Glass benders and glaziers need to move heavy bent and flat panes with an ordinary workshop or site crane. They pick a pane from a rack or bench, carry it, stand it up, turn it and set it in its frame. They need a battery vacuum lifter that hangs from the hook, needs no cable or air line, and can be worked by two people. It travels in a van and is maintained with hand tools.

The vacuum must not be lost because the battery runs flat. A weakening grip must give a warning that can be seen and heard. Letting go of the pane must take two deliberate actions, and it must not be possible to free the tilt and the turn together. This is a mid-priced product made to order. Safety comes before price, but tooling must suit the small number.

| Need | Target or limit |
|---|---|
| Payload, level and upright | 500 kg |
| Grip at the warning level, to EN 13155 | 2 × payload |
| Pane shape | flat, or curved to 500 mm radius, gripped on either face |
| Smallest pane | 1,400 × 600 mm |
| Pane gripped off its centre | up to 50 mm |
| Tilt | level to upright |
| Turn | full circle, locking at least every 90° |
| Hang of a full load away from level or upright | 10° at most |
| Own mass | 100 kg at most |
| Folded for the van | 1,400 × 600 × 450 mm at most |
| Lifts on one charge | 100 at least |
| Electrics | 12 V, IP65 |
| Crane connection | 2 t bow shackle |
| Yearly number | 60 |

## Design

**Gripping a curved face**

The pane weighs 4.9 kN. Level, the vacuum carries it in a straight pull. Upright, it carries it only by friction, so that case sets the pad area. I put the warning at 75 kPa and look for about 15 kN of suction.

Eight round cups of 180 mm would give the area. On the humped side of a 500 mm curve, though, a cup's rim stands 90²/(2 × 500) = 8 mm off the glass. A pad 110 mm wide stands off only 3 mm, so I choose four long pads, 600 × 110, lying along the pane's straight direction. Their seals enclose 4 × 0.0505 = 0.202 m², which gives 15.1 kN at 75 kPa.

Each pad is a 20 mm aluminium plate with a sponge seal at its rim and a 6 mm rubber mat inside it. The seal stands 13 mm proud when free, so it bridges the mat and the 3 mm with some squeeze left. On flat glass it is squeezed from 20 to 13 mm.

Each pad hinges 30° either way. In a hollow of 500 mm it leans about 24°, since the hinges are 170 mm from the middle and 74 mm from the glass. Disc springs and a friction washer hold the lean set by hand. They give 3 N·m, where the pad's own weight asks 2.4.

**Frame**

Two 8 mm plates, 61 mm apart, form a centre with four diagonal sockets. A cranked arm of 60 × 4 square tube is pinned into each, and two cross beams hang from the arms on pins. A single weldment would have fewer pieces, but one bent arm would scrap it. Here a bent arm comes off with two pins.

**Tilt, turn and what holds them**

Upright, a flat pane's centre is 264 mm from the tilt pin. That is 4.9 × 0.264 = 1.3 kN·m, or 1.4 with frame and pads. Nobody holds that by hand. A powered tilt working on a 150 mm lever would need over 9 kN, plus its own controls and battery drain. The crane is already there, so a heavy pane is tilted with one edge on the ground while the hook rises or falls. A latch then holds the pane upright.

The turn has to run freely under the same moment. The bearings' load centres are 51 mm apart, so the moment alone puts 1.41/0.051 = 28 kN on each, and the lower one sees 33 kN with the weight. Plain bushes at a friction of 0.15 would drag with about 200 N·m, or some 490 N at each of the two handles. I use taper rollers, 32910 below the tilt pin and 32908 above it, with static ratings of 54 and 47 kN. The 42CrMo4 spindle narrows between them to pass the tilt pin; I estimate 130 MPa there. It is hollow, so the vacuum passes up its middle to a rotary elbow and no hose winds up.

A disc with eight notches locks the turn every 45°. A pane 50 mm off centre gives 500 × 9.81 × 0.05 = 245 N·m, or 4.4 kN on the pawl at 56 mm radius. Pawl and hook are 12 mm wear plate. For the upright latch, 1.4 kN·m over 184 mm is 7.6 kN. A pane held on its humped side has its centre further out, so I design for 8.3 kN, which puts 53 MPa of shear in the two sections of the 10 mm latch pin.

One lever works both latches through a rocker. One throw lifts the pawl and the other lifts the hook, so it can never lift both. The throw that frees the tilt is barred by a small pin until the lever is pulled 5 mm outward.

**The arm and its eye**

With the pane level, the load hangs near the spindle. With it upright, the load hangs 264 mm from the tilt pin. No single eye position suits both, so the eye sits on a square bar bolted at three settings: 59, 129 or 199 mm from the tilt pin.

At the longest setting, a full load held level presses the arm's two cheeks against a tail bar only 21 mm above the pin: 5.6 × 0.199/0.021 = 53 kN. That lands on two faces of 20 × 12, or 110 MPa, so the bar is 450 HB wear plate, butt welded right through. The cheeks' waist is 34 mm wide. At 20 mm thick each, 1.2 kN·m over 7.7 cm³ gives 155 MPa. At 12 mm it would be about 260 MPa, and twice the load would pass the yield of S355.

**Air and power**

Air runs from the pads through 12 mm hoses to two manifolds, then through the spindle, a filter, the release valve, a 1.25 L reserve and a check valve to a 28 L/min pump. It is one circuit. The release valve keeps its state without current, so a flat battery does not vent the pads. One vacuum switch runs the pump between 78 and 82 kPa. Another changes a green lamp for a red lamp and buzzer below 75 kPa, and the alarm has its own 9 V cell. Release needs two buttons, or two radio channels.

Pump, valves, switches, bearings, battery, fittings and panel parts are bought. Wiring stays in the box, and the hose and loom to the lid have loops that pay out as it opens.

**Making sixty a year**

At this number I avoid moulds and castings. Arm, base and frame are mostly laser-cut S355 plate, sawn tube and flat bar, welded. Holes that must line up through the arm and base are finished after welding. Pins and spindle are turned, and the box is folded from 1.5 mm sheet. Apart from simple jigs, only the pad mat needs a tool of its own, a steel-rule die.

Assembly starts with the spindle, nipples and hoses already fitted, rising through a hatch in the frame's bottom plate. Arms, manifolds, cross beams and pads follow. The base, with its latches in place, drops over the spindle. The nut is run down until the bearings have no play, then a tab washer locks it. Shelf, box, chassis and lid come next, then the arm, shimmed on its pin, and the eye bar. For service, pads and arms come off by spring clips, the chassis lifts out on four screws, and one nipple greases both bearings.

**Against the brief**

- Payload 500 kg: sized for it; upright, to be tested by a pull on clean, dry glass. Rated load asks a friction of 4.9/15.1 = 0.32.
- Twice the payload: met level, at 3.1 times on centred flat glass and still 2.2 on curved glass 50 mm off centre, where one pad takes 1/4 + 50/(4 × 170) = 0.32 of the weight: 15.1/4 × cos 24°/(0.32 × 4.9). Missed upright when the pad hinges lie level: I estimate that the upper pads start to roll off at about 1.6 times. Friction would also have to reach 0.58 to 0.65, depending on where across its width the seal takes hold. A higher hinge clears the curve but costs this margin. Twice the load also exceeds the bearings' static ratings, so the races need checking after such a test. Each pad hinge needs a lock that holds at any lean and takes 2 × 4.9 × 0.29 × 0.074 = 0.21 kN·m, as a pane 50 mm off centre puts 1/4 + 50/(4 × 305) = 0.29 of its weight on one pad, and the pads must grow if the pull shows too little friction.
- Curves to 500 mm, either face: met by the swing, which needs 24° in a hollow and 17° on a hump, of 30°; sealing to be tested.
- Smallest pane: met as drawn; the pads cover 1,210 × 450 mm flat, and any growth for the second circuit must still fit.
- 50 mm off centre: the pawl takes it, as 4.4 kN acting 20 mm below its 21 × 12 mm neck gives 175 MPa, and such wear plate yields above 1,000; the grip upright is to be tested.
- Tilt: met, latching at 89.4°. Nothing brakes it, so a heavy pane must rest on an edge before the hook is freed. A hydraulic cylinder between arm and base, its valve opened only by the lever's tilt throw, must slow it; it has to be sized for 8.3 × 0.184 = 1.5 kN·m, and room for it between the pump box and the turning frame has still to be found.
- Turn: met, with locks every 45° and about 2° of play. Upright, the eye bar must first be set in, as given under the hang. A full load 50 mm off centre then drives the freed turn with 245 N·m, or 245/(2 × 0.203) = 600 N at each handle, so the hub needs a hand-worked brake.
- Tilt and turn never free together: met upright with the pawl in a notch, since the lever lifts one latch at a time. Missed between notches, where the pawl rides on the disc's rim and the lever can still lift the hook: an interlock must bar the tilt throw until the pawl has dropped. Missed also below upright, where the tilt has no latch. The shut cylinder will hold it there.
- Hang within 10°: missed. From a flat pane alone it is 2° level with the bar in, and 6° upright with it out. But the bar is set unloaded, and a flat pane clears the shackle in turning only one step in, at 13°. A pane held on its hollow side needs the bar fully in, at up to 19°. For that setting the eye must stand (0.264 − 0.059)/tan 10° = 1.2 m above the upright pane's centre, on a post that comes off for the van.
- Mass: 91 kg as drawn, but open until the changes listed at the end are added.
- Folded size: about 1,250 × 520 × 400 mm as drawn with the eye bar out, but open until the loose post, cylinder and second circuit are packed with it.
- 100 lifts: to be tested. 9 Ah at 4 A allows at most 81 s of pumping for each.
- Power-loss hold, warning and two-action release: provided; leakage and alarm to be tested.
- 12 V: met by the 12 V battery that feeds pump, valve and controls. IP65: to be tested.
- 2 t shackle: met, as its usual 16 mm pin passes the 35 mm eye and its jaw of about 20 mm takes the 10 mm plate.
- No cable or air line: met, with battery and pump on board. Two people: open until the tilt cylinder and turn brake are in. Hand tools: enough for pads, arms and chassis, on clips and screws; changing the pressed bearings has to be tried.
- Price: not costed. The processes suit 60 a year.

With one vacuum circuit, the lifter is not for sites that demand two. The brief names site cranes, so it needs two, separate all the way from the pads through the spindle to their check valves, each with its own alarm. Each must hold a diagonal pair of pads, since a level pane would peel off two on one side. The pad area that lets either hold the pane alone has to be worked out: upright, one pair as drawn asks a friction of 4.9/(15.1/2) = 0.65 at rated load.

Not yet in the model that follows:

- Hinge locks, tilt cylinder, turn brake, pawl interlock, second circuit with the pad area it needs, and taller post: all six hold up release.
- Their mass: 9 kg are left for it.

design.py (build123d, millimetres) builds the pieces and their assembly, and ends with product, the parts list, where each made piece names the folder of its shop programs. Its other words: bodies: what moves as one, the first standing still; joins: how the copies of a body hold; joints: a tree, each at 0 in the pose drawn; stops: copies that meet at the end of a range; followers: pushed along until they touch; springs: their two ends; cables: drawn only; order: each copy with the way it comes from, and how far; show: about six seconds of the product at work; stands: false if it is held, hung or bolted down; mounted: what a wall, door or bench holds; carries: the load of its use; yearly: how many are made in a year; spec: the ratings, loads, sizes and flows of such a product; drives: what moves each axis; tools: tool points with their payload. Part 1 of 3:

FILE: design.py
"""Battery vacuum lifter for bent glass: 500 kg, four hinged pads, tilt and rotation by hand."""
from math import atan2, cos, degrees, hypot, radians, sin, tan

from build123d import *


# Pipe threads to ISO 228: major diameter, pitch, tap drill
G14, G14_PITCH, G14_DRILL = 13.16, 1.337, 11.8
G18, G18_PITCH, G18_DRILL = 9.73, 0.907, 8.8
FITTING_THREAD, PORT_THREAD = 7, 10
BREAK = 0.5  # lead-in chamfer of bores and pins

# Pane: the load
PANE_L, PANE_T, PANE_R, PANE_ARC, PANE_X = 1500, 10, 450, 109, 6

# Pads
PAD_L, PAD_W, PAD_T = 600, 110, 20
STATION, ROW = 305, 170
PAD_LEAN, PAD_SWING = 27, 30
HINGE_RISE = 48
HINGE_Z = PANE_R + PANE_T - ROW / tan(radians(PAD_LEAN))
SEAL_W, SEAL_T, REBATE_DEPTH = 10, 20, 7  # the seal lies at the very rim, and is squeezed 35% on flat glass
MAT_W, MAT_T, TREAD_L, TREAD_W, TREAD_PITCH, TREAD_ROWS = 89, 6, 44, 6, 56, 36
PAD_PORT_X = 170
MAT_END, TREAD_COUNT = (PAD_L - PAD_W + MAT_W) / 2, 9
TREAD_XS = [(k - TREAD_COUNT // 2) * TREAD_PITCH for k in range(TREAD_COUNT)]
TREADS = [(x, s * TREAD_ROWS / 2) for x in TREAD_XS for s in (-1, 1)]
MAT_HALF = [(-MAT_END, MAT_W / 2, 44), (MAT_END, MAT_W / 2, 41), (MAT_END, TREAD_W / 2), (PAD_PORT_X + 9, TREAD_W / 2),
            (PAD_PORT_X + 9, 8), (PAD_PORT_X - 12, 8), (PAD_PORT_X - 12, TREAD_W / 2), (TREAD_XS[0], TREAD_W / 2)]
MAT = [(c[0], s * c[1], *c[2:]) for s in (1, -1) for c in MAT_HALF[::s]]  # a channel joins the rim and every tread to the port
BRACKET_T, BRACKET_R, BRACKET_W, BRACKET_IN, BRACKET_OUT, BRACKET_CORNER = 5, 7.5, 70, 39, 90, 16
BRACKET_BOLTS = [(70, -21), (70, 21)]
PAD_BOLTS = [(s * x, y) for s in (-1, 1) for x, y in BRACKET_BOLTS]
PAD_TAP, PAD_DRILL = 14, 16

# Frame
TUBE, TUBE_WALL, TUBE_R = 60, 4, 6
PLATE_T, CENTRE_T, SOCKET_W = 6, 8, 61  # the centre plates keep the 8 that the spindle needs out to their rims
FRAME_Z = 188
TUBE_Z = FRAME_Z + CENTRE_T + SOCKET_W / 2
TOP_PLATE_Z = FRAME_Z + CENTRE_T + SOCKET_W
FRAME_TOP = TOP_PLATE_Z + CENTRE_T
CRANK, KNEE_X, STUB_L, ARM_END = 45, 177.5, 120, 359
SOCKET_PIN, WALL_FROM, WALL_L = 71, 22, 100  # along the stub, from the knee
CENTRE_QUARTER = [(150, 83, 40), (197, 129, 4), (137, 189, 8), (60, 150, 60)]
CENTRE_HATCH, HATCH_SLOT = 110, (124, 14)  # passes the spindle with its nipples and hoses already on
RIB_X, RIB_L, RIB_HOLE = 65, 208, 12  # two ribs take the spindle's moment into both plates
BEAM_L, BEAM_Z, CAP_T = 490, TUBE_Z - SOCKET_W, 5
HANGER_W, HANGER_TOP, SADDLE_W = 80, 29.5, TUBE + 1.4  # the saddle takes the largest tube of EN 10210
LUG_TOP_W, LUG_CORNER, LUG_STOP_ANGLE = 46, 5, 60  # the lug's corners stop the pad's swing
PIN_D, PIN_HOLE, PIN_HEAD, PIN_HEAD_T, PIN_TAIL, CLIP_HOLE = 14, 14.25, 20, 3, 10, 3
PIN_SHIM_D, PIN_SHIM_T, CLIP_GAP = 20, 3, 1.5  # the shims under each clip are built up to suit plate, weld pull and paint
FORK_SPAN, PAD_SPAN = SOCKET_W + 2 * PLATE_T, 2 * (BRACKET_IN + BRACKET_T)
FRAME_GRIP, PAD_GRIP = FORK_SPAN + PIN_SHIM_T, PAD_SPAN + PIN_SHIM_T
# Disc springs (500 N) and a friction washer keep a pad's lean with 3 N m; its own weight asks 2.4 at most
LUG_FACE, FRICTION_D, DISC_SPRING_D, DISC_SPRING_T = TUBE / 2 + PLATE_T, 36, 28, 0.8
FRICTION_T = BRACKET_IN - LUG_FACE
HANDLE_D, HANDLE_WALL, HANDLE_R, HANDLE_X, HANDLE_GRIP, HANDLE_LEG = 20, 2.5, 60, 203, 150, 100
MANIFOLD_L, MANIFOLD_W, MANIFOLD_H, MANIFOLD_Y, PORT_PITCH = 90, 30, 20, 135, 30
MANIFOLD_SCREWS = [(-16, 10), (16, 10)]
HOSE_Z, HOSE_Y, HOSE_D = FRAME_Z + CENTRE_T + MANIFOLD_H / 2, 236, 12
COUPLER_L, HOSE_END_L = 22, 18

# Rotation hub
DISC_D, DISC_T, NOTCHES, NOTCH_W, NOTCH_FLOOR = 120, 15, 8, 13, 52.5
FLANGE_D, FLANGE_T, FLANGE_FLAT, SEAT_D, NUT_THREAD = 100, 10, 49, 56, 24
FLANGE_PCD = 74
FLANGE_SCREWS = [(FLANGE_PCD / 2 * cos(a), FLANGE_PCD / 2 * sin(a)) for a in (radians((k + 0.5) * 360 / NOTCHES) for k in range(NOTCHES))]
HUB_Z, HUB_H, HUB_W, HUB_REAR, HUB_FRONT = 286, 50, 80, -59, 41  # its front stands out round the lower bearing
HUB_BROW, HUB_STEP = 36, 17  # cut back above this height, for the pawl's swing
# Taper roller bearings ISO 355 back to back, 32910 below the tilt pin and 32908 above it. Their load centres lie 51 apart:
# 500 kg upright (1410 N m) gives 33 and 28 kN against static ratings of 54 and 47, and 130 MPa in the spindle
LOWER_BORE, LOWER_D, UPPER_BORE, UPPER_D, BEARING_W, CUP_W, SHIELD_T = 50, 72, 40, 62, 15, 12, 0.3
CUP_SHOULDER, CAGE_ROOM = 3.5, 3
CUP_PRESS, CONE_PRESS, CONE_SLIDE = 0.03, 0.02, 0.02  # cups N7, lower cone m5; the upper cone slides on g6, to be set by the nut
LOWER_CUP, UPPER_CUP = LOWER_D - CUP_PRESS, UPPER_D - CUP_PRESS
HUB_BORE = UPPER_D - 2 * CUP_SHOULDER
LOWER_Z, UPPER_Z = HUB_Z + CUP_W, HUB_Z + HUB_H - CUP_W
RUN_FIT, PRESS_FIT, BUSH_FIT, END_PLAY = 0.06, 0.04, 0.06, 0.3
SPINDLE_Z = TOP_PLATE_Z - FLANGE_T
FEED_Z = SPINDLE_Z + FLANGE_T / 2
SEAT_END, THRUST_Z = LOWER_Z - BEARING_W - SHIELD_T - SPINDLE_Z, UPPER_Z + BEARING_W + SHIELD_T
TAPER_FROM, TAPER_TO, TAPER_R, JOURNAL_END = 53, 59.5, 8, 88.5  # the spindle narrows to pass the tilt pin
SPINDLE_L, RELIEF_D, RELIEF_W = 127, 20, 4
THRUST_D, THRUST_T, THRUST_PILOT, TAB_T = 48, 3.5, 2.5, 1
NUT_Z = THRUST_Z + THRUST_T + TAB_T
KEYWAY_W, KEYWAY_FLOOR, KEYWAY_FROM = 6, 9, 95  # for the tongue of a DIN 462 tab washer
GREASE_D, GREASE_SHANK, SET_SCREW_Y = 5, 5.1, -30  # one nipple on the far side feeds both bearings
ELBOW_Z, ELBOW_REACH = 397, 22
LINE_D, FEED_D, FEED_WAY, FEED_TAP, NIPPLE_L = 8, 6, 5, 9, 11  # hoses from the spindle to the box and to the manifolds

# Tilt base: outlines are measured from the spindle's axis at the height of the tilt pin
TILT_X, TILT_Z, TILT_PIN_D, TILT_RANGE = -32, 311, 22, 91.4
# Latched upright, pads and flat panes turn clear of the shackle with the eye bar one step in; a pane held on its hollow side needs it fully in.
TILT_LATCHED = 89.4
BASE_T, PLUG_WELD_Z = 10, 20
BASE_W = HUB_W + 2 * BASE_T
PAWL_X, LEVER_X, HOOK_X, LEVER_DROP = 55, 105, 155, 17
NOSE_TONGUE, NOSE_FROM, NOSE_TO, NOSE_Z, NOSE_T = 175, 180, 219, -9, 10
GROOVE_ROOT = 17  # above it, hub and cheeks are bevelled at 45 degrees for the tail bar's butt weld
BASE_TOP, HUB_BEVEL = 31.5, HUB_Z + HUB_H - TILT_Z - GROOVE_ROOT
BASE_CHEEK = [(HUB_REAR, -27, 3), (29, -27, 3), (35, -21, 3), (84, -21, 3), (92, -29, 3), (118, -29, 3), (126, -21, 3),
              (209, -21, 24), (NOSE_TO, NOSE_Z), (NOSE_FROM, NOSE_Z), (NOSE_FROM, NOSE_Z + NOSE_T), (166, 17, 10),
              (96, 17, 10), (83, 21, 10), (34, 21, 3), (24, BASE_TOP, 8), (HUB_REAR + BASE_TOP - GROOVE_ROOT, BASE_TOP, 3), (HUB_REAR, GROOVE_ROOT)]
TAIL_W, TAIL_H, TAIL_L, TAIL_TOP, TAIL_BOLT_Y = 20, 12, 194, 338, 85  # the bolts stand outside the faces that stop the arm
TAIL_X, TAIL_BEVEL = HUB_REAR - TAIL_W / 2, 1
PAWL_T, PAWL_PIN_D, PAWL_SEAT_D, PAWL_LIFT = 12, 18, 16, 17.5
PAWL_BACK = [(-10, 29.5, 1), (-10, 14, 4), (-14, 6, 8), (-14, -6, 8)]  # set in by 4 to swing clear of the upper bearing
PAWL_TAIL = -14  # the underside of both tails, which the rocker lifts
PAWL = [(34, PAWL_TAIL, 2), (34, -3, 2), (17.5, 4, 5), (17.5, 29.5, 1), *PAWL_BACK, (NOTCH_FLOOR - PAWL_X, -18, 3),
        (NOTCH_FLOOR - PAWL_X, -44.5, 1), (9, -44.5, 4), (18.5, -19.5, 5), (18.5, PAWL_TAIL, 1)]
HOOK = [(-34, PAWL_TAIL, 2), (-12, PAWL_TAIL, 2), (-8, -16, 5), (27, -16, 3), (27, NOSE_Z, 1), (18.5, NOSE_Z, 1), (18.5, 69.5, 14.5), (-11.5, 69.5, 14.5),
        (-11.5, 51.4, 2), (3.4, 53, 5), (3.4, 29.5, 10), (-17.5, 29.5, 1), (-17.5, 4, 5), (-34, -3, 2)]
PAWL_EYE, SMALL_PIN = (13.5, 25.5), 4
ANCHOR, ANCHOR_L, ANCHOR_NECK = (12, 12), 28, 3  # the spring lies between the cheeks
SPRING_WIRE, SPRING_D, SPRING_Y = 2, 10.5, 14
SPRING_REACH = ANCHOR_NECK / 2 + SPRING_WIRE  # each loop passes round the back of its anchor's neck
SPRING_L = HOOK_X - PAWL_X - 2 * (ANCHOR[0] - SPRING_REACH)
WING_L, WING_PLAY = 23, 0.5  # one wing lifts the pawl, the other the hook; at rest both stand clear of the tails
WING_TOP = LEVER_DROP + PAWL_TAIL - WING_PLAY
WING = [(8, -12, 8), (WING_L, -2.5, 1.5), (WING_L, WING_TOP, 4), (13, WING_TOP, 3), (6, 12, 6)]
ROCKER = [(s * x, y, r) for s in (1, -1) for x, y, r in WING[::s]]
ROCKER_PIN_L, WINDOW_W, SPACER_WALL, SPACER_PIN, SIDE_PLAY = 24, 8, 3, 7, 0.6
SPACER_L = (HUB_W - PAWL_T) / 2 - SIDE_PLAY
STOP_PIN_D, STOP_PIN_RISE, STOP_PIN_L, FORK_T = 10, 18, 24, 8
FORK_Y = (HUB_W - FORK_T) / 2
FORK_HORN = [(0, 11, 1), (0, 23, 1), (9, 23, 3)]  # the lever's stop lies against the far cheek
LEVER_D, LEVER_R, LEVER_SHAFT, LEVER_RISE, LEVER_KINK, LEVER_GRIP, LEVER_THROW = 14, 21, 118, 40, 30, 40, 30
LEVER_HOLE, LEVER_Y, BALL_D, BALL_FLAT = 14.25, BASE_W / 2 + 2, 32, 14.5
# A gate pin beside the fork bars the throw that frees the tilt, until the lever is pulled outward against its spring
GATE_PIN, GATE_PIN_D, GATE_PIN_L, LEVER_PULL = (LEVER_X - 24, 5 - LEVER_DROP), 6, 14, 5
GATE_SPRING_D, GATE_WIRE, GATE_SEAT_T = 26, 2, 2
ROCKER_Y = LEVER_PULL / 2
LEVER_SPACER_L = (HUB_W - PAWL_T) / 2 + ROCKER_Y - LEVER_PULL
GATE_SPRING_L = LEVER_SPACER_L + LEVER_PULL - GATE_SEAT_T

# Lifting arm: outlines are measured from the tilt pin
ARM_T, ARM_GAP, POST_W, POST_FACE = 10, 108, 41, -27.5
CHEEK_T = 20  # 155 MPa at the waist under 500 kg
ARM_W = ARM_GAP + 2 * CHEEK_T
ARM_CHEEK = [(-27, -14.5, 8), (-14.5, -27, 8), (32, -27, 27), (-7.5, 208, 30), (-7.5, 323, 6), (-32, 323, 2), (-60.5, 180, 15), (-27, 120, 20)]
LATCH_PIN, LATCH_PIN_D = (-45, 184), 10
LATCH_GROOVE, LATCH_GROOVE_D, LATCH_GROOVE_W, E_CLIP_T = CHEEK_T + 0.4, 8, 1.05, 1  # for DIN 6799 clips inside both cheeks
ARM_BLOCK_W, ARM_BLOCK_H, ARM_BLOCK_L = 20, 35, (ARM_GAP - POST_W) / 2  # below the web, two blocks tie the post to the cheeks
POST_FOOT, POST_TOP, WEB_TOP, WEB_CHAMFER = 227, 554, 337, 12
WEB_FOOT = 232  # clears the open hook
POST_HEEL, POST_BACK = -58, -94.3
POST_TOE = [(-50, POST_FOOT), (-57, 180, 8), (-51, 170, 4), (POST_FACE, 170, 6)]  # carries the latch pin beside the hook
POST_SIDE = [(POST_FACE, POST_TOP), (POST_BACK, POST_TOP), (-70.7, 342, 25), (-76.5, 312, 38), (-64, 281, 25), (POST_HEEL, POST_FOOT, 8), *POST_TOE]
POST_TAPER = degrees(atan2(POST_HEEL - POST_BACK, POST_TOP - POST_FOOT))
STRIP_L, STRIP_INSET, STRIP_RISE = 310, 4, 10  # two strips close the post to a box
HEAD_CHEEK = [(-84.7, 468), (POST_FACE, 468), (POST_FACE, 552, 52), (50.3, 552, 9), (50.3, 602, 9), (-99.6, 602, 18)]
BAR, BAR_WALL, BAR_R, BAR_Z, BAR_FROM, BAR_TO, BAR_HOLE = 40, 5, 5, 577, -74, 194, 17
BAR_HOLES = [-44.5 + 70 * k for k in range(4)]
EYE_R, EYE_HOLE, EYE_RISE, EYE_FOOT_W, EYE_DROP = 42, 35, 59, 54, 24  # opening for a 2 t bow shackle
TILT_BUSH_D, TILT_BUSH_FLANGE, TILT_BUSH_FLANGE_T = 25, 34, 1.7
COLLAR_D, COLLAR_T = 38, 10
SHIM_D, SHIM_T = 32, 2  # packs inside and outside each cheek are built up to suit plate and weldment
TILT_PIN_L = ARM_W + 2 * (COLLAR_T + SHIM_T + END_PLAY)

# Pump box: places are measured from the middle of its floor
BOX_X, BOX_Z, BOX_L, BOX_W, BOX_H = -195.5, 304, 214, 300, 99.5
SHEET_T, SHEET_R, RELIEF, SEAM = 1.5, 2, 4, 0.3
RIM, UPSTAND = 14, 14
LID_TOP, LID_H, GASKET_W, GASKET_T = 422.5, 15, 10, 5
SHELF_T, SHELF_R, SHELF_W, SHELF_FROM, SHELF_RISER, SHELF_TO, SHELF_SHOULDER = 5, 5, 280, -103.5, 111, 135.5, 27
GLAND_Z, GLAND_D = 384, 16
PANEL_D, METER_D, GAUGE_D, PANEL_PLAY = 22, 28, 42, 0.3
METER_AT, GAUGE_AT, RELEASE_AT = (-44, 70), (43, 60), [(-1, -105), (-1, 55)]
GRIP_AT, MAIN_AT, BUZZER_AT, LOCK_AT = (-1, -65), (-1, -25), (-1, 15), (53, -22)
GREEN_AT, RED_AT, TERMINALS_AT = (43, 12), (43, 108), (-15, 108)
TERMINALS_L, TERMINALS_H = 64, 14
JACK_Y, JACK_D, VENT_Y, INLET_Y, VENT_D, BREATHER_Y, AERIAL_Y, AERIAL_D = 110, 8, 38, 86, 12, 62, 132, 6.35
WALL_HOLES = [(0, GLAND_D), (JACK_Y, JACK_D), (VENT_Y, VENT_D), (INLET_Y, VENT_D), (BREATHER_Y, VENT_D), (AERIAL_Y, AERIAL_D)]
LID_AXIS_IN, LID_AXIS_Z, LID_HINGE_Y, LID_OPEN = 6, 411.5, 100, 113.9  # the hinges lie in the gutter on the side away from the arm
LID_LUG_T, LID_PIN, LID_PIN_HOLE, LID_PIN_L, LID_PLAY, LID_NOTCH = 4, 3, 3.3, 10, 0.5, 7.5
BOX_LUG = [(-4, 4, 3.5), (-4, -2.5, 3), (1, -6, 1), (1, -8), (8, -8, SHEET_R), (8, 4)]
LID_LUG = [(-4.5, -4), (4, -4, 3.5), (4, 2, 3), (3, 9.5), (-4.5, 9.5, SHEET_R)]
TONGUE_L, TONGUE_W, TONGUE_T, LOCK_SQUARE, RAMP_FROM, RAMP_ANGLE = 48, 18, 3, 8, 0.5, 30
RAMP = Pos(0, -TONGUE_L) * Rot(0, 0, 40) * Pos(0, -2.5, RAMP_FROM)  # its foot lies across the leading corner
CHASSIS_L, CHASSIS_W, CHASSIS_T, CHASSIS_LIFT = 178, 264, 4, 5
DECK = BOX_Z + SHEET_T + CHASSIS_LIFT + CHASSIS_T
CHASSIS_SCREWS = [(-80, -122), (18, -122), (-80, 54), (18, 122)]
BATTERY_AT, BATTERY_L, BATTERY_W, BATTERY_H = (-54, -34.5), 151, 65, 94
STRAP_W, STRAP_FOOT, STRAP_EAR, STRAP_SCREW, STRAP_PLAY, CUSHION_T, CUSHION_ROOM = 30, 96, 16, 88, 0.5, 3, 2
PUMP_AT, MOUNT_H = (57, -56), 8
PUMP_FEET = [(x, y) for x in (-18, 18) for y in (-69, 69)]
PUMP_INLET, PUMP_OUTLET, EXHAUST_L = (-16, -12, 64), (16, -12, 64), 20
TANK_Z, TANK_D, TANK_L, TANK_WALL, TANK_PAD = 50, 94, 206, 2, 6  # the reserve lies on the far end, and its ports come through the wall
TANK_STUDS, TANK_PORTS = [(x, z) for x in (-50, 50) for z in (-6, 22)], [(-13, 14), (13, 14)]
TANK_FITTING_L = 16
TANK_HOLES = [(p, 5.5) for p in TANK_STUDS] + [(p, 22) for p in TANK_PORTS]
CELL_AT, CELL_L, CELL_W, CELL_H, CELL_FEET, HOLDER_T = (4, -50), 48.5, 26.5, 17.5, (-33, 33), 2  # IEC 6LR61
BLOCK_AT, BLOCK_L, BLOCK_W, BLOCK_H, GALLERY_X, GALLERY_L = (73, 69), 94, 30, 25, -2, 84
SWITCH_PORTS, VALVE_PORT, FILTER_PORT, BLOCK_SCREWS = (-33, -7), 27, 10, [(9.5, -38), (9.5, 38)]
BOARD_AT, BOARD_L, BOARD_W, BOARD_T, BOARD_LIFT = (-48, 98), 76, 64, 1.6, 10
BOARD_HOLES = [(x, y) for x in (-33, 33) for y in (-27, 27)]
SOCKETS = {"battery": (-19, -24), "pump": (-4, -24), "pump switch": (8, -26), "alarm switch": (20, -26),
           "valve": (32, 10), "alarm cell": (32, -12), "lid": (13, 26), "receiver": (-10.5, 26), "charger": (-23.5, 26)}
RECEIVER_AT = (85, 55)
shift = lambda at, points: [(at[0] + x, at[1] + y) for x, y in points]
STRAP_SCREWS = shift(BATTERY_AT, [(0, -STRAP_SCREW), (0, STRAP_SCREW)])
CELL_SCREWS = shift(CELL_AT, [(0, y) for y in CELL_FEET])
CHASSIS_M4 = STRAP_SCREWS + CELL_SCREWS + shift(PUMP_AT, PUMP_FEET) + shift(BLOCK_AT, BLOCK_SCREWS)
CHASSIS_M3 = shift(BOARD_AT, BOARD_HOLES)
LID_HOLES = [(at, PANEL_D) for at in (LOCK_AT, MAIN_AT, GRIP_AT, BUZZER_AT, *RELEASE_AT, GREEN_AT, RED_AT)] + [(METER_AT, METER_D), (GAUGE_AT, GAUGE_D)]

STAND = (Align.CENTER, Align.CENTER, Align.MIN)
HANG = (Align.CENTER, Align.CENTER, Align.MAX)


def outline(corners):
    """A sketch through corners (x, y) or (x, y, radius)."""
    points = [c[:2] for c in corners]
    if sum(a[0] * b[1] - a[1] * b[0] for a, b in zip(points, points[1:] + points[:1])) < 0:
        points.reverse()
    with BuildSketch(mode=Mode.PRIVATE) as sketch:
        Polygon(*points, align=None)
        for x, y, radius in (c for c in corners if len(c) == 3):
            fillet(sketch.vertices().sort_by_distance((x, y, 0))[0], radius)
    return sketch.sketch


def folded(path, t, r):
    """The section of a sheet of thickness t along a middle line with square bends of inside radius r."""
    ways = [(Vector(b) - Vector(a)).normalized() for a, b in zip(path, path[1:])]
    lefts = [Vector(-w.Y, w.X) * (t / 2) for w in ways]
    sides = []
    for s in (1, -1):
        side = [tuple(Vector(path[0]) + lefts[0] * s)[:2]]
        for k in range(1, len(ways)):
            corner = Vector(path[k]) + (lefts[k - 1] + lefts[k]) * s
            side.append((corner.X, corner.Y, r if ways[k - 1].cross(ways[k]).Z * s > 0 else r + t))
        sides.append(side + [tuple(Vector(path[-1]) + lefts[-1] * s)[:2]])
    return outline(sides[0] + sides[1][::-1])


def turned(profile):
    """The half section of a round piece, from (diameter, z) or (diameter, z, radius)."""
    return Plane.XZ * outline([(c[0] / 2, *c[1:]) for c in profile])


def hexagon(across_flats, z=0):
    with BuildSketch(Plane.XY.offset(z), mode=Mode.PRIVATE) as sketch:
        RegularPolygon(across_flats / 2, 6, major_radius=False)
    return sketch.sketch


def square_tube(size, wall, r):
    with BuildSketch(Plane.YZ, mode=Mode.PRIVATE) as sketch:
        RectangleRounded(size, size, r)
        if r > wall:
            RectangleRounded(size - 2 * wall, size - 2 * wall, r - wall, mode=Mode.SUBTRACT)
        else:
            Rectangle(size - 2 * wall, size - 2 * wall, mode=Mode.SUBTRACT)
    return sketch.sketch


def centre_outline():
    half = [(x, -y, r) for x, y, r in CENTRE_QUARTER[::-1]] + CENTRE_QUARTER
    return outline(half + [(-x, -y, r) for x, y, r in half])


# ---- Lifting arm

def make_eye_plate():
    with BuildPart() as part:
        with BuildSketch() as sketch:
            add(outline([(-EYE_FOOT_W / 2, -EYE_DROP, 5), (EYE_FOOT_W / 2, -EYE_DROP, 5),
                         (EYE_R + 8, EYE_RISE + EYE_R, EYE_R - 1), (-EYE_R - 8, EYE_RISE + EYE_R, EYE_R - 1)]))
        extrude(amount=ARM_T)
        with Locations((0, EYE_RISE)):
            Hole(EYE_HOLE / 2)
    return part.part


def make_eye_bar():
    with BuildPart() as part:
        extrude(square_tube(BAR, BAR_WALL, BAR_R), BAR_TO - BAR_FROM)
        with Locations(Plane.XZ), Locations(*[(x - BAR_FROM, 0) for x in BAR_HOLES]):
            Hole(BAR_HOLE / 2)
    return part.part


def make_head_cheek():
    with BuildPart() as part:
        extrude(outline(HEAD_CHEEK), ARM_T)
        with Locations(*[(x, BAR_Z) for x in BAR_HOLES[:2]]):
            Hole(BAR_HOLE / 2)
    return part.part


def make_post_side():
    with BuildPart() as part:
        extrude(outline(POST_SIDE), ARM_T)
        with Locations(LATCH_PIN):
            Hole(LATCH_PIN_D / 2)
    return part.part


def make_post_strip():
    with BuildPart() as part:
        Box(POST_W - 2 * ARM_T, STRIP_L, PLATE_T, align=(Align.CENTER, Align.MIN, Align.MIN))
    return part.part


def make_arm_web():
    with BuildPart() as part:
        Box(ARM_GAP, WEB_TOP - WEB_FOOT, ARM_T, align=(Align.CENTER, Align.MIN, Align.MIN))
        chamfer(part.edges().filter_by(Axis.Z).group_by(Axis.Y)[-1], WEB_CHAMFER)
    return part.part


def make_arm_block():
    with BuildPart() as part:
        Box(ARM_BLOCK_W, ARM_BLOCK_H, ARM_BLOCK_L, align=STAND)
    return part.part


def make_arm_cheek():
    with BuildPart() as part:
        extrude(outline(ARM_CHEEK), CHEEK_T)
        Hole(TILT_BUSH_D / 2)
        with Locations(LATCH_PIN):
            Hole(LATCH_PIN_D / 2)
    return part.part


def make_latch_pin():
    with BuildPart() as part:
        Cylinder(LATCH_PIN_D / 2, ARM_W, align=STAND)
        chamfer(part.edges().filter_by(GeomType.CIRCLE), BREAK)
        with BuildSketch(Plane.XZ), Locations(*[(LATCH_GROOVE_D / 2, z) for z in (LATCH_GROOVE, ARM_W - LATCH_GROOVE - LATCH_GROOVE_W)]):
            Rectangle(LATCH_PIN_D, LATCH_GROOVE_W, align=Align.MIN)
        revolve(mode=Mode.SUBTRACT)
    return part.part


def bush_profile(bore, seat, length, flange, flange_t):
    """A flanged bush, its flange below z = 0: the outside from the free end down, then the bore back up."""
    d, bore = seat + BUSH_FIT, bore + BUSH_FIT  # pressing in closes the bore to its size
    return [(d - BREAK, length), (d, length - 1), (d, 0), (flange, 0), (flange, -flange_t),
            (bore + 2 * BREAK, -flange_t), (bore, BREAK - flange_t), (bore, length - BREAK), (bore + 2 * BREAK, length)]


TILT_BUSH = bush_profile(TILT_PIN_D, TILT_BUSH_D, CHEEK_T, TILT_BUSH_FLANGE, TILT_BUSH_FLANGE_T)


def make_tilt_bush():
    with BuildPart() as part:
        revolve(turned(TILT_BUSH))
    return part.part


def make_tilt_pin():
    with BuildPart() as part:
        Cylinder((TILT_PIN_D - RUN_FIT) / 2, TILT_PIN_L, align=STAND)
        chamfer(part.edges().filter_by(GeomType.CIRCLE), BREAK)
        with Locations(Plane.YZ), Locations((0, COLLAR_T / 2), (0, TILT_PIN_L - COLLAR_T / 2)):
            Hole(SMALL_PIN / 2)
    return part.part


def make_collar():
    with BuildPart() as part:
        Cylinder(COLLAR_D / 2, COLLAR_T, align=STAND)
        Hole(TILT_PIN_D / 2)
        chamfer(part.edges().group_by(Axis.Z)[-1], BREAK)
        with Locations(Plane.YZ), Locations((0, COLLAR_T / 2)):
            Hole(SMALL_PIN / 2)  # cross pin
    return part.part


# ---- Tilt base and latches

def make_hub():
    with BuildPart() as part:
        side = outline([(HUB_REAR, 0), (HUB_FRONT, 0), (HUB_FRONT, HUB_STEP), (HUB_BROW, HUB_STEP), (HUB_BROW, HUB_H),
                        (HUB_REAR + HUB_BEVEL, HUB_H), (HUB_REAR, HUB_H - HUB_BEVEL)])
        extrude(Plane.XZ * side, HUB_W / 2, both=True)
        Hole(HUB_BORE / 2)
        with Locations((0, 0, HUB_H)):
            Hole(UPPER_CUP / 2, CUP_W)
        with Locations(Plane((0, 0, 0), z_dir=(0, 0, -1))):
            CounterBoreHole(LOWER_D / 2 - CUP_SHOULDER, LOWER_CUP / 2, CUP_W, CUP_W + CAGE_ROOM)
        chamfer([e for e in part.edges().filter_by(GeomType.CIRCLE) if abs(e.arc_center.Z - HUB_H / 2) > HUB_H / 2 - 1], BREAK)
        with Locations(Plane.XZ), Locations((TILT_X, TILT_Z - HUB_Z)):
            Hole(TILT_PIN_D / 2)
        with Locations((TILT_X, SET_SCREW_Y, HUB_H)):
            Hole(4, HUB_Z + HUB_H - TILT_Z)  # M8 set screw
        with Locations(Plane((0, HUB_W / 2, HUB_H / 2), z_dir=(0, 1, 0))):
            Hole(GREASE_D / 2, HUB_W / 2)
    return part.part


def base_cheek(pawl_pin):
    with BuildPart() as part:
        extrude(outline(BASE_CHEEK), BASE_T)
        with Locations((TILT_X, 0)):
            Hole(TILT_PIN_D / 2)
        with Locations((PAWL_X, 0), (HOOK_X, 0)):
            Hole(pawl_pin / 2)
        with Locations((LEVER_X, -LEVER_DROP)):
            Hole(LEVER_HOLE / 2)
    return part.part


def make_near_cheek():
    cheek = base_cheek(PAWL_SEAT_D)
    with BuildPart() as part:
        add(cheek)
        with BuildSketch(), Locations((0, PLUG_WELD_Z)):
            SlotOverall(12, WINDOW_W, rotation=90)  # plug weld to the hub
        extrude(amount=BASE_T, mode=Mode.SUBTRACT)
    return part.part


def make_far_cheek():
    cheek = base_cheek(PAWL_PIN_D)
    with BuildPart() as part:
        add(cheek)
        with Locations((0, HUB_Z + HUB_H / 2 - TILT_Z)):
            Hole(WINDOW_W / 2)  # window to the grease nipple
        with Locations((LEVER_X, STOP_PIN_RISE - LEVER_DROP)):
            Hole(STOP_PIN_D / 2)
        with Locations(GATE_PIN):
            Hole(GATE_PIN_D / 2)
    return part.part


def make_tail_bar():
    """The arm's stop when the pane lies level: 53 kN at 500 kg, on two faces of 20 x 12."""
    with BuildPart() as part:
        with BuildSketch():
            RectangleRounded(TAIL_L, TAIL_W, 2)
        extrude(amount=TAIL_H)
        split(bisect_by=Plane((0, TAIL_W / 2, TAIL_H - TAIL_BEVEL), z_dir=(0, 1, 1)), keep=Keep.BOTTOM)  # clears the shelf's bend
        with Locations((-TAIL_BOLT_Y, 0), (TAIL_BOLT_Y, 0)):
            Hole(4)  # M8
    return part.part


def make_nose_plate():
    half = [(NOSE_TONGUE, HUB_W / 2 - 1), (NOSE_FROM, HUB_W / 2 - 1), (NOSE_FROM, ARM_W / 2, 2), (NOSE_TO, ARM_W / 2, 2)]
    with BuildPart() as part:
        extrude(outline([(c[0] - NOSE_FROM, s * c[1], *c[2:]) for s in (1, -1) for c in half[::s]]), NOSE_T)
    return part.part


def make_index_pawl():
    with BuildPart() as part:
        extrude(outline(PAWL), PAWL_T)
        Hole(PAWL_PIN_D / 2)
        with Locations(PAWL_EYE, ANCHOR):
            Hole(SMALL_PIN / 2)
    return part.part


def make_tilt_hook():
    """The throat's roof dips toward the nose, so that the load draws the hook shut."""
    with BuildPart() as part:
        extrude(outline(HOOK), PAWL_T)
        Hole(PAWL_PIN_D / 2)
        with Locations(*[(-x, y) for x, y in (PAWL_EYE, ANCHOR)]):
            Hole(SMALL_PIN / 2)
    return part.part


def make_rocker():
    with BuildPart() as part:
        extrude(outline(ROCKER), PAWL_T)
        Hole(LEVER_D / 2)
        with Locations(Plane.XZ), Locations((0, PAWL_T / 2)):
            Hole(SMALL_PIN / 2)
    return part.part


# The pawl pin is pressed into the near cheek up to its shoulder, and a spacer pinned to it keeps it there
PAWL_PIN = [(PAWL_SEAT_D + PRESS_FIT - 2 * BREAK, BASE_W), (PAWL_SEAT_D + PRESS_FIT, BASE_W - BREAK), (PAWL_SEAT_D + PRESS_FIT, BASE_W - BASE_T),
            (PAWL_PIN_D - RUN_FIT - BREAK, BASE_W - BASE_T), (PAWL_PIN_D - RUN_FIT, BASE_W - BASE_T - BREAK), (PAWL_PIN_D - RUN_FIT, 0)]
STOP_PIN = [(STOP_PIN_D - RUN_FIT - 2 * BREAK, STOP_PIN_L), (STOP_PIN_D - RUN_FIT, STOP_PIN_L - BREAK), (STOP_PIN_D - RUN_FIT, BASE_T),
            (STOP_PIN_D + PRESS_FIT, BASE_T - BREAK), (STOP_PIN_D + PRESS_FIT, 0)]


def make_pawl_pin():
    with BuildPart() as part:
        revolve(turned([(0, BASE_W), *PAWL_PIN, (0, 0)]))
        with Locations(Plane.YZ), Locations((0, BASE_T + SPACER_PIN)):
            Hole(SMALL_PIN / 2)
    return part.part


def make_stop_pin():
    with BuildPart() as part:
        revolve(turned([(0, STOP_PIN_L), *STOP_PIN, (0, 0)]))
    return part.part


def make_stop_fork():
    """Its horns meet the stop pin at each end of the lever's throw."""
    horn = [(*tuple(Vector(STOP_PIN_D / 2 + x, y).rotate(Axis.Z, -LEVER_THROW))[:2], r) for x, y, r in FORK_HORN] + [(10, -ROCKER_PIN_L / 2, 8)]
    with BuildPart() as part:
        extrude(outline([(0, 13.5, 8)] + [(s * x, y, r) for s in (1, -1) for x, y, r in horn[::s]]), FORK_T)
        Hole(LEVER_D / 2)
        with Locations(Plane.XZ), Locations((0, FORK_T / 2)):
            Hole(SMALL_PIN / 2)
    return part.part


def make_pawl_spacer():
    with BuildPart() as part:
        Cylinder(PAWL_PIN_D / 2 + SPACER_WALL, SPACER_L, align=STAND)
        Hole((PAWL_PIN_D + BREAK) / 2)
        with Locations(Plane.YZ), Locations((0, SPACER_PIN)):
            Hole(SMALL_PIN / 2)
    return part.part


LEVER_SPACER = [(LEVER_D + 2 * SPACER_WALL, LEVER_SPACER_L), (LEVER_D + 2 * SPACER_WALL, GATE_SEAT_T), (GATE_SPRING_D, GATE_SEAT_T), (GATE_SPRING_D, 0)]


def make_lever_spacer():
    """Seats and guides the gate spring, and ends the lever's pull."""
    with BuildPart() as part:
        revolve(turned([(0, LEVER_SPACER_L), *LEVER_SPACER, (0, 0)]))
        Hole((LEVER_D + BREAK) / 2)
    return part.part


def make_gate_spring():
    with BuildPart() as part:
        Cylinder(GATE_SPRING_D / 2, GATE_SPRING_L, align=STAND)
        Hole(GATE_SPRING_D / 2 - GATE_WIRE)
    return part.part


LEVER_WAY = Vector(0, -sin(radians(LEVER_KINK)), cos(radians(LEVER_KINK)))
LEVER_KNEE = Vector(0, -LEVER_SHAFT - LEVER_R, LEVER_R + LEVER_RISE + LEVER_R * tan(radians(LEVER_KINK / 2)))
LEVER_END = LEVER_KNEE + LEVER_WAY * (LEVER_GRIP + LEVER_R * tan(radians(LEVER_KINK / 2)))
LEVER_TAP = 15


def make_lever():
    with BuildPart() as part:
        with BuildLine():
            FilletPolyline((0, 0, 0), (0, LEVER_KNEE.Y, 0), LEVER_KNEE, LEVER_END, radius=LEVER_R)
        with BuildSketch(Plane.XZ):
            Circle(LEVER_D / 2)
        sweep()
        with Locations((0, ROCKER_Y - LEVER_Y), (0, FORK_Y - LEVER_Y)):
            Hole(SMALL_PIN / 2)
        with Locations(Plane(LEVER_END, z_dir=LEVER_WAY)):
            Hole(3.4, LEVER_TAP + 3)
            Hole(4, LEVER_TAP)  # M8
    return part.part


# ---- Rotation hub

UPPER_SEAT, LOWER_SEAT = UPPER_BORE - CONE_SLIDE, LOWER_BORE + CONE_PRESS
SPINDLE = [(NUT_THREAD - 4, SPINDLE_L), (NUT_THREAD, SPINDLE_L - 2), (NUT_THREAD, JOURNAL_END),
           (UPPER_SEAT - 2 * BREAK, JOURNAL_END), (UPPER_SEAT, JOURNAL_END - BREAK), (UPPER_SEAT, TAPER_TO, TAPER_R),
           (LOWER_SEAT, TAPER_FROM), (LOWER_SEAT, SEAT_END, BREAK),
           (SEAT_D - RUN_FIT - 2 * BREAK, SEAT_END), (SEAT_D - RUN_FIT, SEAT_END - BREAK), (SEAT_D - RUN_FIT, FLANGE_T, 0.8),
           (FLANGE_D, FLANGE_T), (FLANGE_D, 0)]
SPINDLE_WAY = SPINDLE_L - FLANGE_T / 2


def make_spindle():
    with BuildPart() as part:
        revolve(turned([(0, SPINDLE_L), *SPINDLE, (0, 0)]))
        revolve(turned([(RELIEF_D, JOURNAL_END), (UPPER_BORE, JOURNAL_END), (UPPER_BORE, JOURNAL_END + RELIEF_W), (RELIEF_D, JOURNAL_END + RELIEF_W)]), mode=Mode.SUBTRACT)
        with BuildSketch(Plane.XZ.offset(-KEYWAY_FLOOR)), Locations((0, SPINDLE_L)):
            SlotCenterToCenter(2 * (SPINDLE_L - KEYWAY_FROM), KEYWAY_W, rotation=90)
        extrude(amount=-NUT_THREAD / 2, mode=Mode.SUBTRACT)
        Box(2 * FLANGE_FLAT, 2 * FLANGE_D, 2 * SPINDLE_L + 2, mode=Mode.INTERSECT)  # two flats seat the nipples
        with Locations((0, 0, SPINDLE_L)):
            Hole(G14_DRILL / 2, SPINDLE_WAY)  # the vacuum passes down the middle and out through the flange
            Hole(G14 / 2, PORT_THREAD)  # G1/4
        with Locations((0, 0, FLANGE_T / 2)):
            Cone(0, G14_DRILL / 2, G14_DRILL / 2 * tan(radians(20)), align=HANG, mode=Mode.SUBTRACT)
        with PolarLocations(FLANGE_FLAT, 2), Locations(Plane((0, 0, FLANGE_T / 2), z_dir=(1, 0, 0))):
            Hole(FEED_WAY / 2, FLANGE_FLAT)
            Hole(3, FEED_TAP)  # M6
        with Locations(*[Plane((x, y, 0), z_dir=(0, 0, -1)) for x, y in FLANGE_SCREWS]):
            CounterSinkHole(3.3, 6.72, FLANGE_T, 90)  # ISO 10642 M6
    return part.part


THRUST_WASHER = [(UPPER_BORE - RUN_FIT - 2 * BREAK, THRUST_T + THRUST_PILOT), (UPPER_BORE - RUN_FIT, THRUST_T + THRUST_PILOT - BREAK),
                 (UPPER_BORE - RUN_FIT, THRUST_T), (THRUST_D, THRUST_T), (THRUST_D, 0)]


def make_thrust_washer():
    """Its pilot centres it in the upper cone, with which it turns."""
    with BuildPart() as part:
        revolve(turned([(0, THRUST_T + THRUST_PILOT), *THRUST_WASHER, (0, 0)]))
        Hole((NUT_THREAD + BREAK) / 2)
    return part.part


def make_index_disc():
    with BuildPart() as part:
        with BuildSketch() as sketch:
            Circle(DISC_D / 2)
            with PolarLocations(NOTCH_FLOOR, NOTCHES):
                Rectangle(DISC_D / 4, NOTCH_W, align=(Align.MIN, Align.CENTER), mode=Mode.SUBTRACT)
            fillet([v for v in sketch.vertices() if hypot(v.X, v.Y) > DISC_D / 2 - 1], 2.5)
        extrude(amount=DISC_T)
        Hole(SEAT_D / 2)
        with Locations(*FLANGE_SCREWS):
            Hole(3)  # M6
    return part.part


# ---- Frame

def make_top_plate():
    with BuildPart() as part:
        extrude(centre_outline(), CENTRE_T)
        Hole(SEAT_D / 2 + 1)
        with Locations(*FLANGE_SCREWS):
            Hole(3.3)
    return part.part


BOTTOM_SCREWS = [(x, s * (MANIFOLD_Y - y)) for s in (-1, 1) for x, y in MANIFOLD_SCREWS]


def make_bottom_plate():
    with BuildPart() as part:
        extrude(centre_outline(), CENTRE_T)
        with BuildSketch():
            Circle(CENTRE_HATCH / 2)
            SlotOverall(*HATCH_SLOT)
        extrude(amount=CENTRE_T, mode=Mode.SUBTRACT)
        with Locations(*[Plane((x, y, 0), z_dir=(0, 0, -1)) for x, y in BOTTOM_SCREWS]):
            CounterSinkHole(2.75, 5.6, CENTRE_T, 90)  # ISO 10642 M5
    return part.part


def make_socket_wall():
    with BuildPart() as part:
        with Locations((SOCKET_PIN - WALL_FROM - WALL_L / 2, 0)):
            Box(WALL_L, SOCKET_W, PLATE_T, align=STAND)
        Hole(PIN_HOLE / 2)
    return part.part


def make_centre_rib():
    with BuildPart() as part:
        with BuildSketch():
            Rectangle(RIB_L, SOCKET_W)
            with Locations((0, SOCKET_W / 2)):
                SlotCenterToCenter(FLANGE_T, RIB_HOLE, rotation=90, mode=Mode.SUBTRACT)
        extrude(amount=PLATE_T)
        with Locations((0, HOSE_Z - TUBE_Z)):
            Hole(RIB_HOLE / 2)
    return part.part


HANDLE_END = Vector(-HANDLE_LEG * sin(radians(CRANK)), -HANDLE_GRIP / 2 - HANDLE_LEG * cos(radians(CRANK)))
HANDLE_WAY = Vector(sin(radians(CRANK)), cos(radians(CRANK)))


def make_handle():
    with BuildPart() as part:
        with BuildLine():
            FilletPolyline(HANDLE_END, (0, -HANDLE_GRIP / 2), (0, HANDLE_GRIP / 2), (HANDLE_END.X, -HANDLE_END.Y), radius=HANDLE_R)
        with BuildSketch(Plane(HANDLE_END, z_dir=HANDLE_WAY)):
            Circle(HANDLE_D / 2)
            Circle(HANDLE_D / 2 - HANDLE_WALL, mode=Mode.SUBTRACT)
        sweep()
    return part.part


def mitred_tube(length, pin):
    """Square tube from the knee's mitre at x = 0, with a pin hole across it."""
    with BuildPart() as part:
        extrude(square_tube(TUBE, TUBE_WALL, TUBE_R), length, both=True)
        split(bisect_by=Plane((0, 0, 0), z_dir=(cos(radians(CRANK / 2)), -sin(radians(CRANK / 2)), 0)))
        with Locations(Plane.XZ), Locations((pin, 0)):
            Hole(PIN_HOLE / 2)
    return part.part


def make_frame_stub():
    return mitred_tube(STUB_L, SOCKET_PIN)


def make_frame_tube():
    return mitred_tube(ARM_END - KNEE_X, STATION - KNEE_X)


def make_cross_beam():
    with BuildPart() as part:
        extrude(square_tube(TUBE, TUBE_WALL, TUBE_R), BEAM_L / 2, both=True)
    return part.part


def make_hanger():
    side, notch, foot, seat = HANGER_W / 2, SADDLE_W / 2, BEAM_Z - TUBE_Z, BEAM_Z + TUBE / 2 - TUBE_Z
    with BuildPart() as part:
        with BuildSketch():
            add(outline([(side, HANGER_TOP - side), (-side, HANGER_TOP - side), (-side, foot, 6), (-notch, foot), (-notch, seat, TUBE_R - 1),
                         (notch, seat, TUBE_R - 1), (notch, foot), (side, foot, 6)]))
            with BuildLine():
                crown = CenterArc((0, HANGER_TOP - side), side, 0, 180)
                Line(crown @ 0, crown @ 1)
            make_face()
        extrude(amount=PLATE_T)
        Hole(PIN_HOLE / 2)
    return part.part


def make_pad_lug():
    reach = (HINGE_RISE - LUG_CORNER) / cos(radians(LUG_STOP_ANGLE - PAD_SWING))
    x, z = reach * sin(radians(LUG_STOP_ANGLE)) + LUG_CORNER, -reach * cos(radians(LUG_STOP_ANGLE)) - LUG_CORNER
    half = [(x, z, LUG_CORNER), (x, z + 12, LUG_CORNER), (LUG_TOP_W / 2, 10, 10), (LUG_TOP_W / 2, BEAM_Z - HINGE_Z, LUG_CORNER)]
    with BuildPart() as part:
        extrude(outline([(s * x, z, r) for s in (1, -1) for x, z, r in half[::s]]), PLATE_T)
        Hole(PIN_HOLE / 2)
    return part.part


def pin_profile(grip):
    return [(PIN_D - 2, grip + PIN_TAIL), (PIN_D, grip + PIN_TAIL - 1), (PIN_D, 0), (PIN_HEAD, 0), (PIN_HEAD, -PIN_HEAD_T)]


def headed_pin(grip):
    with BuildPart() as part:
        revolve(turned([(0, grip + PIN_TAIL), *pin_profile(grip), (0, -PIN_HEAD_T)]))
        with Locations(Plane.YZ), Locations((0, grip + CLIP_GAP)):
            Hole(CLIP_HOLE / 2)
    return part.part


def make_frame_pin():
    return headed_pin(FRAME_GRIP)


def make_pad_pin():
    return headed_pin(PAD_GRIP)


MANIFOLD_GALLERY = MANIFOLD_L / 2 + PORT_PITCH + 3


def make_manifold():
    """Three G1/4 ports outward and one inward, joined by a gallery that a G1/8 plug shuts."""
    with BuildPart() as part:
        Box(MANIFOLD_L, MANIFOLD_W, MANIFOLD_H)
        with Locations(Plane.XZ.offset(MANIFOLD_W / 2)), GridLocations(PORT_PITCH, 0, 3, 1):
            Hole(G14_DRILL / 2, MANIFOLD_W / 2)
            Hole(G14 / 2, PORT_THREAD)
        with Locations(Plane.XZ.offset(-MANIFOLD_W / 2)):
            Hole(G14_DRILL / 2, MANIFOLD_W / 2)
            Hole(G14 / 2, PORT_THREAD)
        with Locations(Plane.YZ.offset(MANIFOLD_L / 2)):
            Hole(G18_DRILL / 2, MANIFOLD_GALLERY)
            Hole(G18 / 2, FITTING_THREAD + 1)
        with Locations(*MANIFOLD_SCREWS):
            Hole(2.5)  # M5
    return part.part


# ---- Pads

def make_pad_plate():
    with BuildPart() as part:
        with BuildSketch(Plane.XY.offset(REBATE_DEPTH)):
            SlotOverall(PAD_L, PAD_W)
        extrude(amount=PAD_T - REBATE_DEPTH)
        with BuildSketch():
            SlotCenterToCenter(PAD_L - PAD_W, PAD_W - 2 * SEAL_W)  # the vacuum draws the seal against this step
        extrude(amount=REBATE_DEPTH)
        with Locations((PAD_PORT_X, 0, PAD_T)):
            Hole(G14 / 2)  # G1/4
        with Locations(*[(x, y, PAD_T) for x, y in PAD_BOLTS]):
            Hole(3.4, PAD_DRILL)
            Hole(4, PAD_TAP)  # M8, blind so that the pad stays tight
    return part.part


def make_pad_seal():
    # At its free thickness; the pane presses it back to the mat
    with BuildPart() as part:
        with BuildSketch():
            SlotOverall(PAD_L, PAD_W)
            SlotCenterToCenter(PAD_L - PAD_W, PAD_W - 2 * SEAL_W, mode=Mode.SUBTRACT)
        extrude(amount=SEAL_T)
    return part.part


def make_pad_mat():
    with BuildPart() as part:
        with BuildSketch():
            add(outline(MAT))
            with Locations(*TREADS):
                SlotOverall(TREAD_L, TREAD_W, mode=Mode.SUBTRACT)
            with Locations(*[(x, 0) for x in TREAD_XS]):
                Rectangle(TREAD_W, TREAD_ROWS, mode=Mode.SUBTRACT)
        extrude(amount=MAT_T)
    return part.part

def make_pad_bracket():
    middle = BRACKET_IN + BRACKET_T / 2
    with BuildPart() as part:
        extrude(Plane.XZ * folded([(middle, HINGE_RISE), (middle, BRACKET_T / 2), (BRACKET_OUT, BRACKET_T / 2)], BRACKET_T, BRACKET_R), BRACKET_W / 2, both=True)
        fillet(part.edges().filter_by(Axis.Z).group_by(Axis.X)[-1], BRACKET_CORNER)
        with BuildSketch(Plane.YZ.offset(BRACKET_IN)), Locations((0, HINGE_RISE)):
            Circle(BRACKET_W / 2)
        extrude(amount=BRACKET_T)
        with Locations(Plane.YZ), Locations((0, HINGE_RISE)):
            Hole(PIN_HOLE / 2)
        with Locations(*BRACKET_BOLTS):
            Hole(4.5)
    return part.part


# ---- Pump box

SHELF_RISE = TAIL_TOP - BOX_Z + SHELF_T


def make_shelf():
    low, high = -SHELF_T / 2, SHELF_RISE - SHELF_T / 2
    with BuildPart() as part:
        extrude(Plane.XZ * folded([(SHELF_FROM, low), (SHELF_RISER, low), (SHELF_RISER, SHELF_SHOULDER)], SHELF_T, SHELF_R), SHELF_W / 2, both=True)
        extrude(Plane.XZ * folded([(SHELF_RISER, SHELF_SHOULDER), (SHELF_RISER, high), (SHELF_TO, high)], SHELF_T, SHELF_R), TAIL_L / 2, both=True)
        fillet(part.edges().filter_by(Axis.Z).group_by(Axis.X)[0], SHELF_R)
        with Locations((TAIL_X - BOX_X, -TAIL_BOLT_Y), (TAIL_X - BOX_X, TAIL_BOLT_Y)):
            Hole(4.5)
        with Locations(*CHASSIS_SCREWS):
            Hole(2.5)  # M5
    return part.part


def gutter(span, length):
    """The top of one wall: folded in, then up to the gasket, and mitred at its ends."""
    a, b, top = span / 2, length / 2 - SEAM, BOX_H - SHEET_T / 2
    wall, lip = a - SHEET_T / 2, a - RIM - SHEET_T / 2
    half = [(a, b - RELIEF), (a - RELIEF, b - RELIEF), (a - RIM + SHEET_R, b - RIM + SHEET_R), (a - RIM + SHEET_R, b - RIM - SHEET_T), (0, b - RIM - SHEET_T)]
    with BuildPart() as part:
        extrude(Plane.XZ * folded([(wall, BOX_H - RELIEF), (wall, top), (lip, top), (lip, BOX_H + UPSTAND)], SHEET_T, SHEET_R), b, both=True)
        extrude(outline([(x, s * y) for s in (1, -1) for x, y in half[::s]]), 2 * BOX_H, mode=Mode.INTERSECT)
    return part.part


def make_box():
    """Floor and long walls."""
    wall, top = (BOX_L - SHEET_T) / 2, gutter(BOX_L, BOX_W)
    with BuildPart() as part:
        section = folded([(-wall, BOX_H - RELIEF), (-wall, SHEET_T / 2), (wall, SHEET_T / 2), (wall, BOX_H - RELIEF)], SHEET_T, SHEET_R)
        extrude(Plane.XZ * section, BOX_W / 2 - SHEET_T, both=True)
        with PolarLocations(0, 2):
            add(top)
        with Locations(*CHASSIS_SCREWS):
            Hole(2.75)
        for y, d in WALL_HOLES:
            with Locations(Plane((BOX_L / 2, y, GLAND_Z - BOX_Z), z_dir=(1, 0, 0))):
                Hole((d + PANEL_PLAY) / 2, 2 * SHEET_T)
    return part.part


def make_box_end():
    side, top = BOX_L / 2, gutter(BOX_W, BOX_L)
    with BuildPart() as part:
        panel = outline([(-side, 0, SHEET_R + SHEET_T), (side, 0, SHEET_R + SHEET_T), (side, BOX_H - RELIEF), (-side, BOX_H - RELIEF)])
        extrude(Plane.YZ.offset(BOX_W / 2 - SHEET_T) * panel, SHEET_T)
        add(top)
    return part.part


def make_far_box_end():
    end = make_box_end()
    with BuildPart() as part:
        add(end)
        for (y, z), d in TANK_HOLES:
            with Locations(Plane.YZ), Locations((y, TANK_Z + z)):
                Hole(d / 2)
    return part.part


def make_lid():
    """Lies on its top, as it is folded; the corner seams are welded."""
    with BuildPart() as part:
        for plane, span, length in ((Plane.XZ, BOX_L, BOX_W), (Plane.YZ, BOX_W, BOX_L)):
            wall = (span - SHEET_T) / 2
            section = folded([(-wall, RELIEF), (-wall, SHEET_T / 2), (wall, SHEET_T / 2), (wall, RELIEF)], SHEET_T, SHEET_R)
            extrude(plane * section, length / 2 - RELIEF, both=True)
            with Locations(plane), Locations((-wall, (LID_H + RELIEF) / 2), (wall, (LID_H + RELIEF) / 2)):
                Box(SHEET_T, LID_H - RELIEF, length - 2 * (SHEET_T + SEAM))
        with Locations(*[(-BOX_L / 2, y, LID_H) for y in (-LID_HINGE_Y, LID_HINGE_Y)]):
            Box(4 * SHEET_T, LID_LUG_T + 2 * LID_PLAY, 2 * LID_NOTCH, mode=Mode.SUBTRACT)  # the skirt swings past the box's lugs
        for (x, y), d in LID_HOLES:
            with Locations((x, -y)):
                Hole((d + PANEL_PLAY) / 2)
    return part.part


def make_lid_gasket():
    inset = 2 * RIM + SHEET_T
    with BuildPart() as part:
        with BuildSketch():
            RectangleRounded(BOX_L - inset + GASKET_W, BOX_W - inset + GASKET_W, 6)
            RectangleRounded(BOX_L - inset - GASKET_W, BOX_W - inset - GASKET_W, 2, mode=Mode.SUBTRACT)
        extrude(amount=GASKET_T)
    return part.part


def hinge_lug(corners, bore):
    with BuildPart() as part:
        extrude(outline(corners), LID_LUG_T)
        Hole(bore / 2)
    return part.part


def make_box_lug():
    return hinge_lug(BOX_LUG, LID_PIN)


def make_lid_lug():
    return hinge_lug(LID_LUG, LID_PIN_HOLE)


def make_lock_tongue():
    side = TONGUE_W / 2
    with BuildPart() as part:
        extrude(outline([(-side, side, 8), (-side, -TONGUE_L, 8), (side, -TONGUE_L, 8), (side, side, 8)]), TONGUE_T)
        Box(LOCK_SQUARE + 0.2, LOCK_SQUARE + 0.2, 2 * TONGUE_T, mode=Mode.SUBTRACT)
        split(bisect_by=Plane(RAMP * Rot(RAMP_ANGLE, 0, 0)), keep=Keep.BOTTOM)  # draws the lid onto its gasket
    return part.part


def make_chassis():
    with BuildPart() as part:
        with BuildSketch():
            RectangleRounded(CHASSIS_L, CHASSIS_W, 5)
        extrude(amount=CHASSIS_T)
        for places, d in ((CHASSIS_SCREWS, 5.5), (CHASSIS_M4, 4), (CHASSIS_M3, 3)):
            with Locations(*places):
                Hole(d / 2)
    return part.part


STRAP_TOP = BATTERY_H + CUSHION_ROOM + SHEET_T / 2
STRAP_LEG, STRAP_SIDE = ((size + SHEET_T) / 2 + STRAP_PLAY for size in (BATTERY_L, BATTERY_W))


def make_battery_strap():
    hat = [(STRAP_FOOT, SHEET_T / 2), (STRAP_LEG, SHEET_T / 2), (STRAP_LEG, STRAP_TOP)]
    ears = [(STRAP_SIDE, STRAP_TOP - STRAP_EAR), (STRAP_SIDE, STRAP_TOP)]
    with BuildPart() as part:
        for plane, half in ((Plane.YZ, hat), (Plane.XZ, ears)):
            extrude(plane * folded([(s * x, z) for s in (1, -1) for x, z in half[::s]], SHEET_T, SHEET_R), STRAP_W / 2, both=True)
        with Locations((0, -STRAP_SCREW), (0, STRAP_SCREW)):
            Hole(2.5)
    return part.part


def make_battery_cushion():
    with BuildPart() as part:
        with BuildSketch():
            RectangleRounded(STRAP_W, BATTERY_L - 30, 2)
        extrude(amount=CUSHION_T)
    return part.part


def make_sensor_block():
    """One gallery joins filter, release valve, both vacuum switches and the gauge."""
    side = Plane.YZ.offset(-BLOCK_W / 2)
    with BuildPart() as part:
        Box(BLOCK_W, BLOCK_L, BLOCK_H)
        with Locations(Plane((GALLERY_X, BLOCK_L / 2, 0), z_dir=(0, 1, 0))):
            Hole(G18_DRILL / 2, GALLERY_L)
            Hole(G18 / 2, PORT_THREAD)  # G1/8
        with Locations(side), Locations(*[(y, 0) for y in SWITCH_PORTS], (VALVE_PORT, 0)):
            Hole(G14_DRILL / 2, BLOCK_W / 2 + GALLERY_X)
            Hole(G14 / 2, PORT_THREAD)  # G1/4
        with Locations((GALLERY_X, FILTER_PORT, BLOCK_H / 2)):
            Hole(G14_DRILL / 2, BLOCK_H / 2)
            Hole(G14 / 2, PORT_THREAD)  # G1/4
        with Locations(*BLOCK_SCREWS):
            Hole(2.25)
    return part.part


def make_control_board():
    with BuildPart() as part:
        Box(BOARD_L, BOARD_W, BOARD_T, align=STAND)
        with Locations(*BOARD_HOLES):
            Hole(1.6)
    return part.part


def make_latch_spring():
    with BuildPart() as part:
        with Locations((0, 0, SPRING_L / 2)):
            Cylinder(SPRING_D / 2, SPRING_L - 1.5 * SPRING_D)
            Hole(SPRING_D / 2 - SPRING_WIRE)
        with Locations(Plane.XZ), Locations((0, SPRING_D / 2), (0, SPRING_L - SPRING_D / 2)):
            Torus((SPRING_D - SPRING_WIRE) / 2, SPRING_WIRE / 2)
    return part.part


# ---- Standard parts

def hex_body(across_flats, height):
    corners, slope = across_flats / cos(radians(30)), across_flats * 0.06
    with BuildPart() as part:
        extrude(hexagon(across_flats), height)
        revolve(turned([(0, 0), (across_flats - 0.2, 0), (corners + 0.2, slope), (corners + 0.2, height - slope), (across_flats - 0.2, height), (0, height)]), mode=Mode.INTERSECT)
    return part.part
